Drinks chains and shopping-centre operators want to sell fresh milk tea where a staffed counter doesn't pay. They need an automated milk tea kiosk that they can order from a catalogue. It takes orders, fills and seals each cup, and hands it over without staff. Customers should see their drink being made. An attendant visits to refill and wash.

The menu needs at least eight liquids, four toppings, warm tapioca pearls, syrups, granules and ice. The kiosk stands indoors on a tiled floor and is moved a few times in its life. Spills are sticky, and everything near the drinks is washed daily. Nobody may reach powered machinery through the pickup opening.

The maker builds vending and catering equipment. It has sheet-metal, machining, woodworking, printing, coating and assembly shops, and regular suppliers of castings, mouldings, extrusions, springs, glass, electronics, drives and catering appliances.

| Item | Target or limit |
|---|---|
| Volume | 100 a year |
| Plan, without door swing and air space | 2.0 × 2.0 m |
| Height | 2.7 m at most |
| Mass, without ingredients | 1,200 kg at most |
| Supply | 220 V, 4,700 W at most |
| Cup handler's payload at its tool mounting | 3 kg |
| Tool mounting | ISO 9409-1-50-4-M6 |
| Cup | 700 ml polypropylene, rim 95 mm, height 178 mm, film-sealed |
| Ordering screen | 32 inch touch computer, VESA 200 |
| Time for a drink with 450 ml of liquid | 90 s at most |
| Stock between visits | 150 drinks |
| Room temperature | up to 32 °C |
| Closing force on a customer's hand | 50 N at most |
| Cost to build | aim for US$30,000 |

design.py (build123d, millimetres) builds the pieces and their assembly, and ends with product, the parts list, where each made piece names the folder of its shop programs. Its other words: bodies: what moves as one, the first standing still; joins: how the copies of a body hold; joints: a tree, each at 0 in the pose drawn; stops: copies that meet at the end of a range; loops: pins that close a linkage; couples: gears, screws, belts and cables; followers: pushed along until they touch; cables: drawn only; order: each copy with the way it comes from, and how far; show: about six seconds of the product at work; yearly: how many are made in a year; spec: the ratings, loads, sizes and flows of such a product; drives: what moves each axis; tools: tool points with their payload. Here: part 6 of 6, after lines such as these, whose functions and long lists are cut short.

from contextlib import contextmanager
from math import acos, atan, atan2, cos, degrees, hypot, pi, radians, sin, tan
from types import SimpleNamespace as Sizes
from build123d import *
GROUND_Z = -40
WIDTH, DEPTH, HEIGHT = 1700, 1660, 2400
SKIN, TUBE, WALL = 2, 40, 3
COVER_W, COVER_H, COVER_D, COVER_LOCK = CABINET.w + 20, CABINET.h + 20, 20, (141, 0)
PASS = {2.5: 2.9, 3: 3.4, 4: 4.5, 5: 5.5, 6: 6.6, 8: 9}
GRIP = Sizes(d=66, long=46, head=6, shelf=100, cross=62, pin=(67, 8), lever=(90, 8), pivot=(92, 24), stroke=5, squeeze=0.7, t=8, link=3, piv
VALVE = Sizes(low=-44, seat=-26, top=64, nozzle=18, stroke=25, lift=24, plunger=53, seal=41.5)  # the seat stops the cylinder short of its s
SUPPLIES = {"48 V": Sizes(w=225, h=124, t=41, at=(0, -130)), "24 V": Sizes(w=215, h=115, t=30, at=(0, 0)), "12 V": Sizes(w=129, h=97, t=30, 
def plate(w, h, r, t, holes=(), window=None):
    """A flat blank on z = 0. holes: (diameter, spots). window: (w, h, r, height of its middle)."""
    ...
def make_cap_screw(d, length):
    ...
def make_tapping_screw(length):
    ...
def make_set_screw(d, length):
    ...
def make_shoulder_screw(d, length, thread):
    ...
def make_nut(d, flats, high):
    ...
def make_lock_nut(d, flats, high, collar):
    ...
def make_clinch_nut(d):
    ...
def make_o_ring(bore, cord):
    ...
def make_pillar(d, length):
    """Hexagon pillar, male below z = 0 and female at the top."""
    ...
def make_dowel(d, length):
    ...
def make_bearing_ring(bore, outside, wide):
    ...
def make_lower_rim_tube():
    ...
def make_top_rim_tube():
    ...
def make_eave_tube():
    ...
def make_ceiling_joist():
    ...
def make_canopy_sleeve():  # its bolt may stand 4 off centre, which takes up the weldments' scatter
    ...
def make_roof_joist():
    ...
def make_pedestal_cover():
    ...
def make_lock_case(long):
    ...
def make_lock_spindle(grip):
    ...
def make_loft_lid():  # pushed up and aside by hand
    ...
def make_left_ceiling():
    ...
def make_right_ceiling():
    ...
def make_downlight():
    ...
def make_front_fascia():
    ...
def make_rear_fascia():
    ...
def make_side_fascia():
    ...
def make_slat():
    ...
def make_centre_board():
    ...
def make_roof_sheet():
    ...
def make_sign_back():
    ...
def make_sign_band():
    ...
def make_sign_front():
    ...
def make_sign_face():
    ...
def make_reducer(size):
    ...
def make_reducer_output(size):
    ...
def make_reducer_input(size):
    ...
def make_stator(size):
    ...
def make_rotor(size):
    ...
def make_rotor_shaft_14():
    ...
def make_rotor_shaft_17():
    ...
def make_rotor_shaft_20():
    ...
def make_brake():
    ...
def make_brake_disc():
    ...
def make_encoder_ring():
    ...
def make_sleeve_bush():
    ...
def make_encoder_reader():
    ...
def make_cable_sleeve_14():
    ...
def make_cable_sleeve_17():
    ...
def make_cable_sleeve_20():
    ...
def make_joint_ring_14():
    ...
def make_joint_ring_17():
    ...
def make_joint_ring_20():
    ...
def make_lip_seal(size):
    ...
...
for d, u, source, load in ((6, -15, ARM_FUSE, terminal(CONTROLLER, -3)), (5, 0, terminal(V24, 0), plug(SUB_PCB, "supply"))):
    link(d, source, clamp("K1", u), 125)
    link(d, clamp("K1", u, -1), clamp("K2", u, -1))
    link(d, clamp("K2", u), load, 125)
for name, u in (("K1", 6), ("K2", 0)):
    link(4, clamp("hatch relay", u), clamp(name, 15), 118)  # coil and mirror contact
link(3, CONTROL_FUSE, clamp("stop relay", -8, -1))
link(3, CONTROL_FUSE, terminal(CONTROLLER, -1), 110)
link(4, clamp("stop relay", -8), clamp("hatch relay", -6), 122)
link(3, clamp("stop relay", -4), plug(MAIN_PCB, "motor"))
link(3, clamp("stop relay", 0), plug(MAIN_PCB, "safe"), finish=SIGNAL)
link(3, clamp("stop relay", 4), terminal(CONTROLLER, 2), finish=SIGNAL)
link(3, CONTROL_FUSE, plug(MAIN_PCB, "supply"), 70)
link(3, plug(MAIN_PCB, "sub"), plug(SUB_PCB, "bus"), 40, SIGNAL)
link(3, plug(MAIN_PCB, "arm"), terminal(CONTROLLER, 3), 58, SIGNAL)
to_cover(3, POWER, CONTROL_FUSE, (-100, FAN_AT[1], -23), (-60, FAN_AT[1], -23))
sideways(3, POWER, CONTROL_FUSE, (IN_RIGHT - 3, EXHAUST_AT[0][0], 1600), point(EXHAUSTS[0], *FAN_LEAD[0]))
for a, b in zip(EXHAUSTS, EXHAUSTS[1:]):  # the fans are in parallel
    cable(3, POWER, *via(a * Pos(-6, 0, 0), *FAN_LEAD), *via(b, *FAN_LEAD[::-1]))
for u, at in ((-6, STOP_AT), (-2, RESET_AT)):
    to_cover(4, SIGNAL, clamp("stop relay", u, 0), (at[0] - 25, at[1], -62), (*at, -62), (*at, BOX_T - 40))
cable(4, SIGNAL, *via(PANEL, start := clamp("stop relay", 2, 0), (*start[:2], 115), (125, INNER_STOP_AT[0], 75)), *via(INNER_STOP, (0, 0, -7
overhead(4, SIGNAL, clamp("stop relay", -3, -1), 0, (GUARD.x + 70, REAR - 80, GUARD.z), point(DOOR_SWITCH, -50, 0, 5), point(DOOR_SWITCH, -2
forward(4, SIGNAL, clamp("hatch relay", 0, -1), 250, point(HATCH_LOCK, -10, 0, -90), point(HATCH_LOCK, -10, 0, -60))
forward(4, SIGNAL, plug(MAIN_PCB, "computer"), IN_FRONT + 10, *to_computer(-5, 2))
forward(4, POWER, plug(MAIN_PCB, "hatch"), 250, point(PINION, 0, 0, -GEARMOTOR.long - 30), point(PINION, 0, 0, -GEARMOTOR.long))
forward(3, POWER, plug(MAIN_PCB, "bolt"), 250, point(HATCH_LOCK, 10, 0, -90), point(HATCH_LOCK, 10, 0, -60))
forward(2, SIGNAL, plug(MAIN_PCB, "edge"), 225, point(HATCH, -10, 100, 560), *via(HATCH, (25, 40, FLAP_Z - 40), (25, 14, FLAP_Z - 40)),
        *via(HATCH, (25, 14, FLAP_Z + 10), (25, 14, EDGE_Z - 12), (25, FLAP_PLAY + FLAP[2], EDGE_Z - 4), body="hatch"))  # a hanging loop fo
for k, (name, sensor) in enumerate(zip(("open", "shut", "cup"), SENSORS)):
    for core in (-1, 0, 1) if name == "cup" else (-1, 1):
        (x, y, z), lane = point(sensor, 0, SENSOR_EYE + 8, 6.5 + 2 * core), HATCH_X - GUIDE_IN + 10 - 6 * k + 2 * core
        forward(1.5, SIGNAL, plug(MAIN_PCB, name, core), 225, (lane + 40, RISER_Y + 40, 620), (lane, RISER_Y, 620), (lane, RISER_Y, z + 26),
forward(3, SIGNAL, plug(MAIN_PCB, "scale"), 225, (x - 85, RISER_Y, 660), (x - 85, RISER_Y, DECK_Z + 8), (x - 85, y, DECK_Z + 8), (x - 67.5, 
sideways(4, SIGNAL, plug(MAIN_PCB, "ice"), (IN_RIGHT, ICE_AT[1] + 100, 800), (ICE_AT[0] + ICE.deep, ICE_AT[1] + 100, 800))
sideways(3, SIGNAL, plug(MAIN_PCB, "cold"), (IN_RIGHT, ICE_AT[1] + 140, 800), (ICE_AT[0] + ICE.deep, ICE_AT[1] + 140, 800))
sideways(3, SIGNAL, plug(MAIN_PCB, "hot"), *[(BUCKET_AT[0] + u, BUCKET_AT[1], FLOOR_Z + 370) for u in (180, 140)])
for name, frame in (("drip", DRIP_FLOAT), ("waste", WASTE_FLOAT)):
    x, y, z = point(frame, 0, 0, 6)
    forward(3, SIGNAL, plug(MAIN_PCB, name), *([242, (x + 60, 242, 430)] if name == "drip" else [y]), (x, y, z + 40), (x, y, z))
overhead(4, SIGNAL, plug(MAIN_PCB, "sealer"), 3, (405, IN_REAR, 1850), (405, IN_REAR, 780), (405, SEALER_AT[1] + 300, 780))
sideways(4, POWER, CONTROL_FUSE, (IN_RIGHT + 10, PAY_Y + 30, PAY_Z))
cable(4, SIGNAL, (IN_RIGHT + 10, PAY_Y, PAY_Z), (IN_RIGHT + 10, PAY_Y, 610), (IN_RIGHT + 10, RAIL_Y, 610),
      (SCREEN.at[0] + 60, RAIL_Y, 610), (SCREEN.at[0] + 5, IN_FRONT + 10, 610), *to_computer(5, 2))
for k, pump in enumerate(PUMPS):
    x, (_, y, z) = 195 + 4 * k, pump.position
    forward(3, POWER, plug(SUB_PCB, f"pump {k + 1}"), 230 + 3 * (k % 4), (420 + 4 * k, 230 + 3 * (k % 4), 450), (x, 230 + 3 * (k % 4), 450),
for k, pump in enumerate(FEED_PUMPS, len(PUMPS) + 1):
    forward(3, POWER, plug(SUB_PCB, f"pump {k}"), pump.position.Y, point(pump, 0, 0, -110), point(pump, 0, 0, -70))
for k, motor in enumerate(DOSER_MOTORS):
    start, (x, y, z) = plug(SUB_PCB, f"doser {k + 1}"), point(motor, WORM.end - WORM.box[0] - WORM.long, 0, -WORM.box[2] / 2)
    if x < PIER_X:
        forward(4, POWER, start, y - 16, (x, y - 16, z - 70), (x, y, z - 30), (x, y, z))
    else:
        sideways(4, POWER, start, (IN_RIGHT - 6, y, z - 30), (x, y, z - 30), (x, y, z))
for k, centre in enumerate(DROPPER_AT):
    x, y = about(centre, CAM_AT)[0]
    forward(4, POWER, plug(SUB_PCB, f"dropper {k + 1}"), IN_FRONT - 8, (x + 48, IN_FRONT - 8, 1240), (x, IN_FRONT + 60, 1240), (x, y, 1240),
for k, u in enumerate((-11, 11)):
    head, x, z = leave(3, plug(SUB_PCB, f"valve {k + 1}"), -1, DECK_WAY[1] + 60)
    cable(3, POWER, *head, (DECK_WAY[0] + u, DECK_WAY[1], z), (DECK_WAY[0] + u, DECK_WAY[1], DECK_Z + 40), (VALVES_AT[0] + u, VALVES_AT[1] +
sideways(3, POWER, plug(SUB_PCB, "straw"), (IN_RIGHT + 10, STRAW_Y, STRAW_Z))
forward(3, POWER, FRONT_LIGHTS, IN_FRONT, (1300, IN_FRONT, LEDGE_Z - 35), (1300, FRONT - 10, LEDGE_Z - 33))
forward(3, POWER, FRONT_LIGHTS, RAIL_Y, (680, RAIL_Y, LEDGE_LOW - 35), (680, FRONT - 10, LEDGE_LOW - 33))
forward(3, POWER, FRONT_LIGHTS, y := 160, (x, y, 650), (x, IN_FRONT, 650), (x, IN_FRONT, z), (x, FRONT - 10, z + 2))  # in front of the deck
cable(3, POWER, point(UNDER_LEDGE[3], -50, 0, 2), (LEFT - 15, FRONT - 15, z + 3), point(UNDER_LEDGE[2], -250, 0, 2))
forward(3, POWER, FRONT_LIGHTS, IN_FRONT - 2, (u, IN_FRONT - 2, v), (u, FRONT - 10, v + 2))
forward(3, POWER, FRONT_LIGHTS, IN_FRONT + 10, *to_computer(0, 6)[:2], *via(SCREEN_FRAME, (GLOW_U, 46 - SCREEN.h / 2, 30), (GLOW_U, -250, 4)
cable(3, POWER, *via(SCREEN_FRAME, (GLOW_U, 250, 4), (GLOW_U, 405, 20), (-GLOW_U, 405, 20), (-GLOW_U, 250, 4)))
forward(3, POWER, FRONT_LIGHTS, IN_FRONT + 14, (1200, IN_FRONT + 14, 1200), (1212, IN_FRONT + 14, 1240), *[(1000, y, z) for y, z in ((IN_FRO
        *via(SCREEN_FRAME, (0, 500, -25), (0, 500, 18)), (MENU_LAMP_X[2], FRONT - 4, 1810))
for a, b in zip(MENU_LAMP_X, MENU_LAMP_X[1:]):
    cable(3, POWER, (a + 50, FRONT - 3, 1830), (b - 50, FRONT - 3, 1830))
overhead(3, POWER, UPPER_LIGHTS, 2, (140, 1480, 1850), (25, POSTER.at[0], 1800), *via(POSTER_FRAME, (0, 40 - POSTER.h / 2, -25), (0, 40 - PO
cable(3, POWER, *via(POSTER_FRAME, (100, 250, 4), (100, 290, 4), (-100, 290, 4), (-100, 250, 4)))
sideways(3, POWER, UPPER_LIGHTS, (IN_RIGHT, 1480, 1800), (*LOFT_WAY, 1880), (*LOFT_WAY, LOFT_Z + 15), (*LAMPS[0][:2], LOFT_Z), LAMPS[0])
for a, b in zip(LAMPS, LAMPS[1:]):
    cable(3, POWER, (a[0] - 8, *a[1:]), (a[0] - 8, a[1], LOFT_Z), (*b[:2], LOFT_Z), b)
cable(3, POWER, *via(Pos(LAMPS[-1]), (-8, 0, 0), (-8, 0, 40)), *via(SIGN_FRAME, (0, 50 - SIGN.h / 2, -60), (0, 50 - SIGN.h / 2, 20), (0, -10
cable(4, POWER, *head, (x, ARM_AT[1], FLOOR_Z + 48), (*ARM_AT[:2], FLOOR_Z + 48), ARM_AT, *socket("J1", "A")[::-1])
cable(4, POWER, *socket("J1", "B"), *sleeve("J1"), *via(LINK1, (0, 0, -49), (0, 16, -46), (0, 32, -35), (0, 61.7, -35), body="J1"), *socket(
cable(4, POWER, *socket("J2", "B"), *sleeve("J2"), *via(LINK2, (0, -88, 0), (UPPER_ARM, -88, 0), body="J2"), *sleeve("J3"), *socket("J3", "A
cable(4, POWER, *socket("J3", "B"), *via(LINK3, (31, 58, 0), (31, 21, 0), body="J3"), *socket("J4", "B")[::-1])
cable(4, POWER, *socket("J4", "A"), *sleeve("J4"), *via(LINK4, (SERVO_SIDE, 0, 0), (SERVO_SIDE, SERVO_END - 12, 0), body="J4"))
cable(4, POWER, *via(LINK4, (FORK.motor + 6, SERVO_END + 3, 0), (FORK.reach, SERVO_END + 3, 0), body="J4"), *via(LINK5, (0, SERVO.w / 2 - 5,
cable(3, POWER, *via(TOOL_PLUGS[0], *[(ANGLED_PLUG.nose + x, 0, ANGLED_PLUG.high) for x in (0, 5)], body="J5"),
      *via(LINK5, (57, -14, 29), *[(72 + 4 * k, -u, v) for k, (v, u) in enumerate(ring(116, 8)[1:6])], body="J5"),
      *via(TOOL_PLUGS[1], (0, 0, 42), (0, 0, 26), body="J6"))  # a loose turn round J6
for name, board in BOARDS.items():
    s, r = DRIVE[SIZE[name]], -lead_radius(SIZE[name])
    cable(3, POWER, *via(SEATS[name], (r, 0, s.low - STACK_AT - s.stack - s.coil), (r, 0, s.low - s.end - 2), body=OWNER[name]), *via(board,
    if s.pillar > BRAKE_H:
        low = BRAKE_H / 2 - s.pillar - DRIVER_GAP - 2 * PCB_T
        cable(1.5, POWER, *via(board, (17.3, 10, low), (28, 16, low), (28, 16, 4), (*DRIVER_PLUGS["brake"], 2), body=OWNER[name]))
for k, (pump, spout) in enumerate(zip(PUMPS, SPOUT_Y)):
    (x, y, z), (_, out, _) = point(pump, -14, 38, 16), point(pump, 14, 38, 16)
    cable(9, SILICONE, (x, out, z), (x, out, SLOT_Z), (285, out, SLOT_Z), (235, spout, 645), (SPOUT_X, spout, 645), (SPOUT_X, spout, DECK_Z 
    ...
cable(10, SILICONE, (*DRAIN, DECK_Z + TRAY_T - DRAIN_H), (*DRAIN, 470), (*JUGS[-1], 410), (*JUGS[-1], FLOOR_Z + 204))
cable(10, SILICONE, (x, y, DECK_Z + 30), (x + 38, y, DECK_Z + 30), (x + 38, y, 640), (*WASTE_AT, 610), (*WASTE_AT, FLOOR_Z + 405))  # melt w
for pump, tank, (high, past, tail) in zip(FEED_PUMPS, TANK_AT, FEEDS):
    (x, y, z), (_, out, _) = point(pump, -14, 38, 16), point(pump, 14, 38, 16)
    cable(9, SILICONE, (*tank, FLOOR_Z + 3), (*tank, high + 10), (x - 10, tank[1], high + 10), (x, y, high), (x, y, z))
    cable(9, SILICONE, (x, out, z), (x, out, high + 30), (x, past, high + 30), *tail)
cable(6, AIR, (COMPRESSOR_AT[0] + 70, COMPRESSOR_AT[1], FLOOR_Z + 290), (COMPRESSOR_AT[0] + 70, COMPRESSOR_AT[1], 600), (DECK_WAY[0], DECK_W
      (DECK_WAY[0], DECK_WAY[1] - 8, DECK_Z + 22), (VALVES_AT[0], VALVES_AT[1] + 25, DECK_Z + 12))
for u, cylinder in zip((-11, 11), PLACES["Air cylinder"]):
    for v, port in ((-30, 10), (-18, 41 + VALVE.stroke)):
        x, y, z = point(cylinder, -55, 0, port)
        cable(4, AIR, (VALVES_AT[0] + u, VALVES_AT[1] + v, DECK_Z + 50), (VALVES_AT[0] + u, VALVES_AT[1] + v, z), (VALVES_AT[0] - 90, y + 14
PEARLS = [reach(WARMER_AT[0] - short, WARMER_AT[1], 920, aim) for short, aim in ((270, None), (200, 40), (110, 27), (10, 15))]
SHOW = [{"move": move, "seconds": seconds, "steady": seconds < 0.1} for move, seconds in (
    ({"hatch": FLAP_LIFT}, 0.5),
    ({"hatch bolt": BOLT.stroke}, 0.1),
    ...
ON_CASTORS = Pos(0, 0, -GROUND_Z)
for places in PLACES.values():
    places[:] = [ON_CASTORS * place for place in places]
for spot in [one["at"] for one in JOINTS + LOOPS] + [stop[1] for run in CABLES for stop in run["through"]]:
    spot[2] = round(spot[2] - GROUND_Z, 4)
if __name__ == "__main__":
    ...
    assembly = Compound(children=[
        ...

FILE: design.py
        *copies("Spout foot", make_spout_foot()),  # Spout foot
        *copies("Spout", make_spout()),  # Spout
        *copies("Washer M12", plate(24, 24, 12, 2.5, [(13, [(0, 0)])])),  # Washer M12
        *copies("Nut M12", make_nut(12, 18, 6)),  # Nut M12
        *copies("Drip tray", make_drip_tray()),  # Drip tray
        *copies("Tray end", make_tray_end()),  # Tray end
        *copies("Drain spigot", make_drain_spigot()),  # Drain spigot
        *copies("Sealer", make_sealer()),  # Sealer
        *copies("Sealer tray", make_sealer_tray()),  # Sealer tray
        *copies("Sealer lifter", make_sealer_lifter()),  # Sealer lifter
        *copies("Sealer hood", make_sealer_hood()),  # Sealer hood
        *copies("Sealer panel", make_sealer_panel()),  # Sealer panel
        *copies("Sealer guard", make_sealer_guard()),  # Sealer guard
        *copies("Film reel", make_film_reel()),  # Film reel
        *copies("Right deck", make_right_deck()),  # Right deck
        *copies("Clinch nut M5", make_clinch_nut(5)),  # Clinch nut M5
        *copies("Grommet 32", make_grommet(32)),  # Grommet 32
        *copies("Ice maker", make_ice_maker()),  # Ice maker
        *copies("Valve block", make_valve_block()),  # Valve block
        *copies("Front deck", make_front_deck()),  # Front deck
        *copies("Pearl warmer", make_pearl_warmer()),  # Pearl warmer
        *copies("Mounting panel", make_mounting_panel()),  # Mounting panel
        *copies("Clinch nut M3", make_clinch_nut(3)),  # Clinch nut M3
        *copies("Supply 48 V", make_case(SUPPLIES["48 V"])),  # Supply 48 V
        *copies("Supply 24 V", make_case(SUPPLIES["24 V"])),  # Supply 24 V
        *copies("Supply 12 V", make_case(SUPPLIES["12 V"])),  # Supply 12 V
        *copies("Arm controller", make_arm_controller()),  # Arm controller
        *copies("Din rail", make_din_rail()),  # Din rail
        *copies("Breaker", make_breaker()),  # Breaker
        *copies("Contactor", make_contactor()),  # Contactor
        *copies("Safety relay", make_safety_relay()),  # Safety relay
        *copies("Terminal row", make_terminal_row()),  # Terminal row
        *copies("Fuse row", make_fuse_row()),  # Fuse row
        *copies("Pillar M3x8", make_pillar(3, 8)),  # Pillar M3x8
        *copies("Main board", make_main_board()),  # Main board
        *copies("Cap screw M3x6", make_cap_screw(3, 6)),  # Cap screw M3x6
        *copies("Sub board", make_sub_board()),  # Sub board
        *copies("Cabinet cover", make_cabinet_cover()),  # Cabinet cover
        *copies("Stop button", make_stop_button()),  # Stop button
        *copies("Reset switch", make_reset_switch()),  # Reset switch
        *copies("Cover hinge block", make_cover_hinge_block()),  # Cover hinge block
        *copies("Cover hinge leaf", make_cover_hinge_leaf()),  # Cover hinge leaf
        *copies("Cover lock case", make_lock_case(16)),  # Cover lock case
        *copies("Cover lock spindle", make_lock_spindle(COVER_D + SKIN)),  # Cover lock spindle
        *copies("Lock nut M5", make_lock_nut(5, 8, 4.7, 6.2)),  # Lock nut M5
        *copies("Payment unit", make_payment_unit()),  # Payment unit
        *copies("Straw outlet", make_straw_outlet()),  # Straw outlet
        *copies("Stand foot", make_stand_foot()),  # Stand foot
        *copies("Stand post", make_stand_post()),  # Stand post
        *copies("Stand top", make_stand_top()),  # Stand top
        *copies("Cap screw M6x14", make_cap_screw(6, 14)),  # Cap screw M6x14
        *copies("Canister base", make_canister_base()),  # Canister base
        *copies("Canister", make_canister()),  # Canister
        *copies("Canister pipe", make_canister_pipe()),  # Canister pipe
        *copies("Plunger barrel", make_plunger_barrel()),  # Plunger barrel
        *copies("Nozzle valve", make_nozzle_valve()),  # Nozzle valve
        *copies("Air cylinder", make_air_cylinder()),  # Air cylinder
        *copies("Air piston", make_air_piston()),  # Air piston
        *copies("Plunger", make_plunger()),  # Plunger
        *copies("O-ring 16x2", make_o_ring(16, 2)),  # O-ring 16x2
        *copies("Canister lid", make_canister_lid()),  # Canister lid
        *copies("Topping rack", make_topping_rack()),  # Topping rack
        *copies("Doser body", make_doser_body()),  # Doser body
        *copies("Doser rotor", make_doser_rotor()),  # Doser rotor
        *copies("Granule rotor", make_granule_rotor()),  # Granule rotor
        *copies("Doser seat", make_doser_seat()),  # Doser seat
        *copies("Drive dog", make_drive_dog()),  # Drive dog
        *copies("Worm motor", make_worm_motor()),  # Worm motor
        *copies("Worm motor shaft", make_worm_motor_shaft()),  # Worm motor shaft
        *copies("O-ring 82x2", make_o_ring(82.5, 2)),  # O-ring 82x2
        *copies("Set screw M3x5", make_set_screw(3, 5)),  # Set screw M3x5
        *copies("Cap screw M5x50", make_cap_screw(5, 50)),  # Cap screw M5x50
        *copies("Cap screw M5x8", make_cap_screw(5, 8)),  # Cap screw M5x8
        *copies("Topping cylinder", make_topping_cylinder()),  # Topping cylinder
        *copies("Hopper lid", make_hopper_lid()),  # Hopper lid
        *copies("Granule rack", make_granule_rack()),  # Granule rack
        *copies("Pearl rack", make_pearl_rack()),  # Pearl rack
        *copies("Granule box", make_granule_box()),  # Granule box
        *copies("Dropper shelf", make_dropper_shelf()),  # Dropper shelf
        *copies("Driven cam", make_driven_cam()),  # Driven cam
        *copies("Dropper cam", make_dropper_cam()),  # Dropper cam
        *copies("Dropper ring", make_dropper_ring()),  # Dropper ring
        *copies("Pillar M4x25", make_pillar(4, 25)),  # Pillar M4x25
        *copies("Dropper plate", make_dropper_plate()),  # Dropper plate
        *copies("Cup magazine", make_cup_magazine()),  # Cup magazine
        *copies("Cup stack", make_cup_stack()),  # Cup stack
        *copies("Dowel 6x20", make_dowel(6, 20)),  # Dowel 6x20
        *copies("Arm base", make_arm_base()),  # Arm base
        *copies("Tail bearing outer", make_bearing_ring(15, 21, 5)),  # Tail bearing outer
        *copies("Tail bearing inner", make_bearing_ring(12, 14.9, 5)),  # Tail bearing inner
        *copies("Stator 17", make_stator(17)),  # Stator 17
        *copies("Reducer 17", make_reducer(17)),  # Reducer 17
        *copies("Reducer output 17", make_reducer_output(17)),  # Reducer output 17
        *copies("Reducer input 17", make_reducer_input(17)),  # Reducer input 17
        *copies("Rotor shaft 17", make_rotor_shaft_17()),  # Rotor shaft 17
        *copies("Rotor 17", make_rotor(17)),  # Rotor 17
        *copies("Lip seal 17", make_lip_seal(17)),  # Lip seal 17
        *copies("Encoder ring", make_encoder_ring()),  # Encoder ring
        *copies("Pillar M3x20", make_pillar(3, 20)),  # Pillar M3x20
        *copies("Encoder reader", make_encoder_reader()),  # Encoder reader
        *copies("Sleeve bush", make_sleeve_bush()),  # Sleeve bush
        *copies("Pillar M3x6", make_pillar(3, 6)),  # Pillar M3x6
        *copies("Joint driver board", make_joint_driver_board()),  # Joint driver board
        *copies("Turntable", make_turntable()),  # Turntable
        *copies("Cap screw M3x10", make_cap_screw(3, 10)),  # Cap screw M3x10
        *copies("Cable sleeve 17", make_cable_sleeve_17()),  # Cable sleeve 17
        *copies("Dowel 5x16", make_dowel(5, 16)),  # Dowel 5x16
        *copies("Shoulder", make_shoulder()),  # Shoulder
        *copies("Stator 20", make_stator(20)),  # Stator 20
        *copies("Reducer 20", make_reducer(20)),  # Reducer 20
        *copies("Reducer output 20", make_reducer_output(20)),  # Reducer output 20
        *copies("Reducer input 20", make_reducer_input(20)),  # Reducer input 20
        *copies("Rotor shaft 20", make_rotor_shaft_20()),  # Rotor shaft 20
        *copies("Cap screw M3x25", make_cap_screw(3, 25)),  # Cap screw M3x25
        *copies("Rotor 20", make_rotor(20)),  # Rotor 20
        *copies("Joint ring 20", make_joint_ring_20()),  # Joint ring 20
        *copies("Lip seal 20", make_lip_seal(20)),  # Lip seal 20
        *copies("Brake", make_brake()),  # Brake
        *copies("Brake disc", make_brake_disc()),  # Brake disc
        *copies("Shoulder gasket", make_shoulder_gasket()),  # Shoulder gasket
        *copies("Shoulder cap", make_shoulder_cap()),  # Shoulder cap
        *copies("Cap screw M5x16", make_cap_screw(5, 16)),  # Cap screw M5x16
        *copies("Upper arm", make_upper_arm()),  # Upper arm
        *copies("Cable sleeve 20", make_cable_sleeve_20()),  # Cable sleeve 20
        *copies("Elbow", make_elbow()),  # Elbow
        *copies("Joint ring 17", make_joint_ring_17()),  # Joint ring 17
        *copies("Elbow gasket", make_elbow_gasket()),  # Elbow gasket
        *copies("Elbow cap", make_elbow_cap()),  # Elbow cap
        *copies("Roll barrel", make_roll_barrel()),  # Roll barrel
        *copies("Stator 14", make_stator(14)),  # Stator 14
        *copies("Reducer 14", make_reducer(14)),  # Reducer 14
        *copies("Reducer output 14", make_reducer_output(14)),  # Reducer output 14
        *copies("Reducer input 14", make_reducer_input(14)),  # Reducer input 14
        *copies("Rotor shaft 14", make_rotor_shaft_14()),  # Rotor shaft 14
        *copies("Rotor 14", make_rotor(14)),  # Rotor 14
        *copies("Joint ring 14", make_joint_ring_14()),  # Joint ring 14
        *copies("Lip seal 14", make_lip_seal(14)),  # Lip seal 14
        *copies("Upper arm cover", make_upper_arm_cover()),  # Upper arm cover
        *copies("Forearm", make_forearm()),  # Forearm
        *copies("Cable sleeve 14", make_cable_sleeve_14()),  # Cable sleeve 14
        *copies("Fork plug", make_fork_plug()),  # Fork plug
        *copies("Wrist", make_wrist()),  # Wrist
        *copies("J5 reducer", make_flat_reducer()),  # J5 reducer
        *copies("J5 reducer output", make_flat_reducer_output()),  # J5 reducer output
        *copies("J5 reducer input", make_j5_reducer_input()),  # J5 reducer input
        *copies("Cap screw M3x20", make_cap_screw(3, 20)),  # Cap screw M3x20
        *copies("Wrist bearing outer", make_bearing_ring(23.9, 32, 7)),  # Wrist bearing outer
        *copies("Wrist bearing inner", make_bearing_ring(20, 23.8, 7)),  # Wrist bearing inner
        *copies("Trunnion", make_trunnion()),  # Trunnion
        *copies("Motor plate", make_motor_plate()),  # Motor plate
        *copies("Wrist servo", make_wrist_servo()),  # Wrist servo
        *copies("Wrist servo shaft", make_wrist_servo_shaft()),  # Wrist servo shaft
        *copies("Braked servo", make_braked_servo()),  # Braked servo
        *copies("Braked servo shaft", make_wrist_servo_shaft()),  # Braked servo shaft
        *copies("Pulley", make_pulley()),  # Pulley
        *copies("Set screw M3x4", make_set_screw(3, 4)),  # Set screw M3x4
        *copies("Wrist belt", make_wrist_belt()),  # Wrist belt
        *copies("Belt cover", make_belt_cover()),  # Belt cover
        *copies("Cable cover", make_cable_cover()),  # Cable cover
        *copies("Wrist adapter", make_wrist_adapter()),  # Wrist adapter
        *copies("J6 reducer", make_flat_reducer()),  # J6 reducer
        *copies("J6 reducer output", make_flat_reducer_output()),  # J6 reducer output
        *copies("J6 reducer input", make_j6_reducer_input()),  # J6 reducer input
        *copies("Tool flange", make_tool_flange()),  # Tool flange
        *copies("Dowel 6x12", make_dowel(6, 12)),  # Dowel 6x12
        *copies("Gripper body", make_gripper_body()),  # Gripper body
        *copies("Cap screw M6x16", make_cap_screw(6, 16)),  # Cap screw M6x16
        *copies("Gripper head", make_gripper_head()),  # Gripper head
        *copies("Gripper actuator", make_gripper_actuator()),  # Gripper actuator
        *copies("Gripper rod", make_gripper_rod()),  # Gripper rod
        *copies("Crosshead", make_crosshead()),  # Crosshead
        *copies("Angled tool plug", make_angled_tool_plug()),  # Angled tool plug
        *copies("Tool plug", make_tool_plug()),  # Tool plug
        *copies("Finger", make_finger()),  # Finger
        *copies("Finger sleeve", make_finger_sleeve()),  # Finger sleeve
        *copies("Pivot screw", make_shoulder_screw(5.96, GRIP.pivot_screw, 5)),  # Pivot screw
        *copies("Gripper link", make_gripper_link()),  # Gripper link
        *copies("Link screw", make_shoulder_screw(3.96, GRIP.link_screw, 3)),  # Link screw
        *copies("Cap screw M8x25", make_cap_screw(8, 25)),  # Cap screw M8x25
        *copies("Cup", make_cup()),  # Cup
        *copies("Pedestal cover", make_pedestal_cover()),  # Pedestal cover
        *copies("Lower rim tube", make_lower_rim_tube()),  # Lower rim tube
        *copies("Eave tube", make_eave_tube()),  # Eave tube
        *copies("Ceiling joist", make_ceiling_joist()),  # Ceiling joist
        *copies("Canopy sleeve", make_canopy_sleeve()),  # Canopy sleeve
        *copies("Left ceiling", make_left_ceiling()),  # Left ceiling
        *copies("Right ceiling", make_right_ceiling()),  # Right ceiling
        *copies("Front fascia", make_front_fascia()),  # Front fascia
        *copies("Rear fascia", make_rear_fascia()),  # Rear fascia
        *copies("Side fascia", make_side_fascia()),  # Side fascia
        *copies("Centre board", make_centre_board()),  # Centre board
        *copies("Top rim tube", make_top_rim_tube()),  # Top rim tube
        *copies("Roof joist", make_roof_joist()),  # Roof joist
        *copies("Slat", make_slat()),  # Slat
        *copies("Sign back", make_sign_back()),  # Sign back
        *copies("Sign band", make_sign_band()),  # Sign band
        *copies("Sign front", make_sign_front()),  # Sign front
        *copies("Tapping screw 25", make_tapping_screw(25)),  # Tapping screw 25
        *copies("Sign face", make_sign_face()),  # Sign face
        *copies("Loft lid", make_loft_lid()),  # Loft lid
        *copies("Downlight", make_downlight()),  # Downlight
        *copies("Canopy washer", plate(28, 28, 14, 3, [(PASS[8], [(0, 0)])])),  # Canopy washer
        *copies("Cap screw M8x100", make_cap_screw(8, 100)),  # Cap screw M8x100
        *copies("Roof sheet", make_roof_sheet()),  # Roof sheet
    ])

product = {
    "name": "Robot milk tea kiosk with a six-axis arm",
    "yearly": 100,
    "pieces": PIECES,
    "bodies": BODIES,
    "joins": JOINS,
    "joints": JOINTS,
    "stops": STOPS,
    "loops": LOOPS,
    "couples": COUPLES,
    "followers": FOLLOWERS,
    "drives": DRIVES,
    "tools": [{"on": flange, "at": point(ON_CASTORS * LINK6, 0, 0, 0), "payload_kg": 3}],
    # Rails: 220 V 21 A from the gland through the main switch and the breaker to the fused terminals, which feed the freezer, ice maker, hot bucket,
    # pearl warmer, touch computer and three supplies, and through the stop relay the compressor and, with the hatch relay in series, the sealer; panel, frame, cabinet cover and
    # service door each have their earth.
    # 48 V 12.5 A: supply, 10 A fuse, contactors K1 and K2 in series, arm controller (it holds the arm to 10 A; J2 alone takes 8.5 A at peak torque and
    # full speed), then the loom, on two cores and two contacts a pole, through the drivers of J1 to J4 (each feeds its stator, reads its encoder and,
    # on J1 to J3, opens the brake) to J5's braked servo, J6's servo and the gripper's actuator.
    # 24 V 14.6 A: through a 4 A fuse, four exhaust fans (0.28 A each), the cabinet's fan, payment unit, the arm controller's logic, the stop relay and the main board (hatch lock, safety edge,
    # end switches, cup sensor, load cell, four level switches, signals to sealer and ice maker); through the stop relay, the hatch motor's bridge;
    # through K1, K2 and its own 8 A fuse, the sub board (12 pumps and 8 dosers of 0.6 A, four pumps and one doser at once at the most; 2 droppers,
    # 2 air valves and the straw outlet, 0.3 A each). The four milk pumps reverse, and draw their lines back into the cold store after each drink.
    # 12 V 8.5 A: the lights, on two 4 A fuses.
    # Stop circuit: two stop buttons and the door switch open the stop relay. It cuts sealer, compressor and hatch motor at once, has the arm brake to
    # rest, and 0.3 s later drops the hatch relay; only the key switch outside resets it. The hatch relay holds K1 and K2, whose mirror contacts it
    # checks, and the sealer's supply, only while the lock's bolt is home in the shut hatch. Cooling stays on.
    "cables": CABLES,
    "order": ORDER[0],
    "show": SHOW,
    "spec": {"size": [None, None, HEIGHT - GROUND_Z], "grams": 1000000, "volts": 220, "watts": 4700,
             "flows": [{"of": "syrup", "bar": 0.05, "in": point(ON_CASTORS * CANISTER_FRAMES[0], 0, 0, 0), "out": point(PLACES["Plunger barrel"][0], 0, 0, VALVE.seat - 4),
                        "open": {"plunger 1": VALVE.lift}, "shut": {"plunger 1": 0}, "bore": 12}]},
}
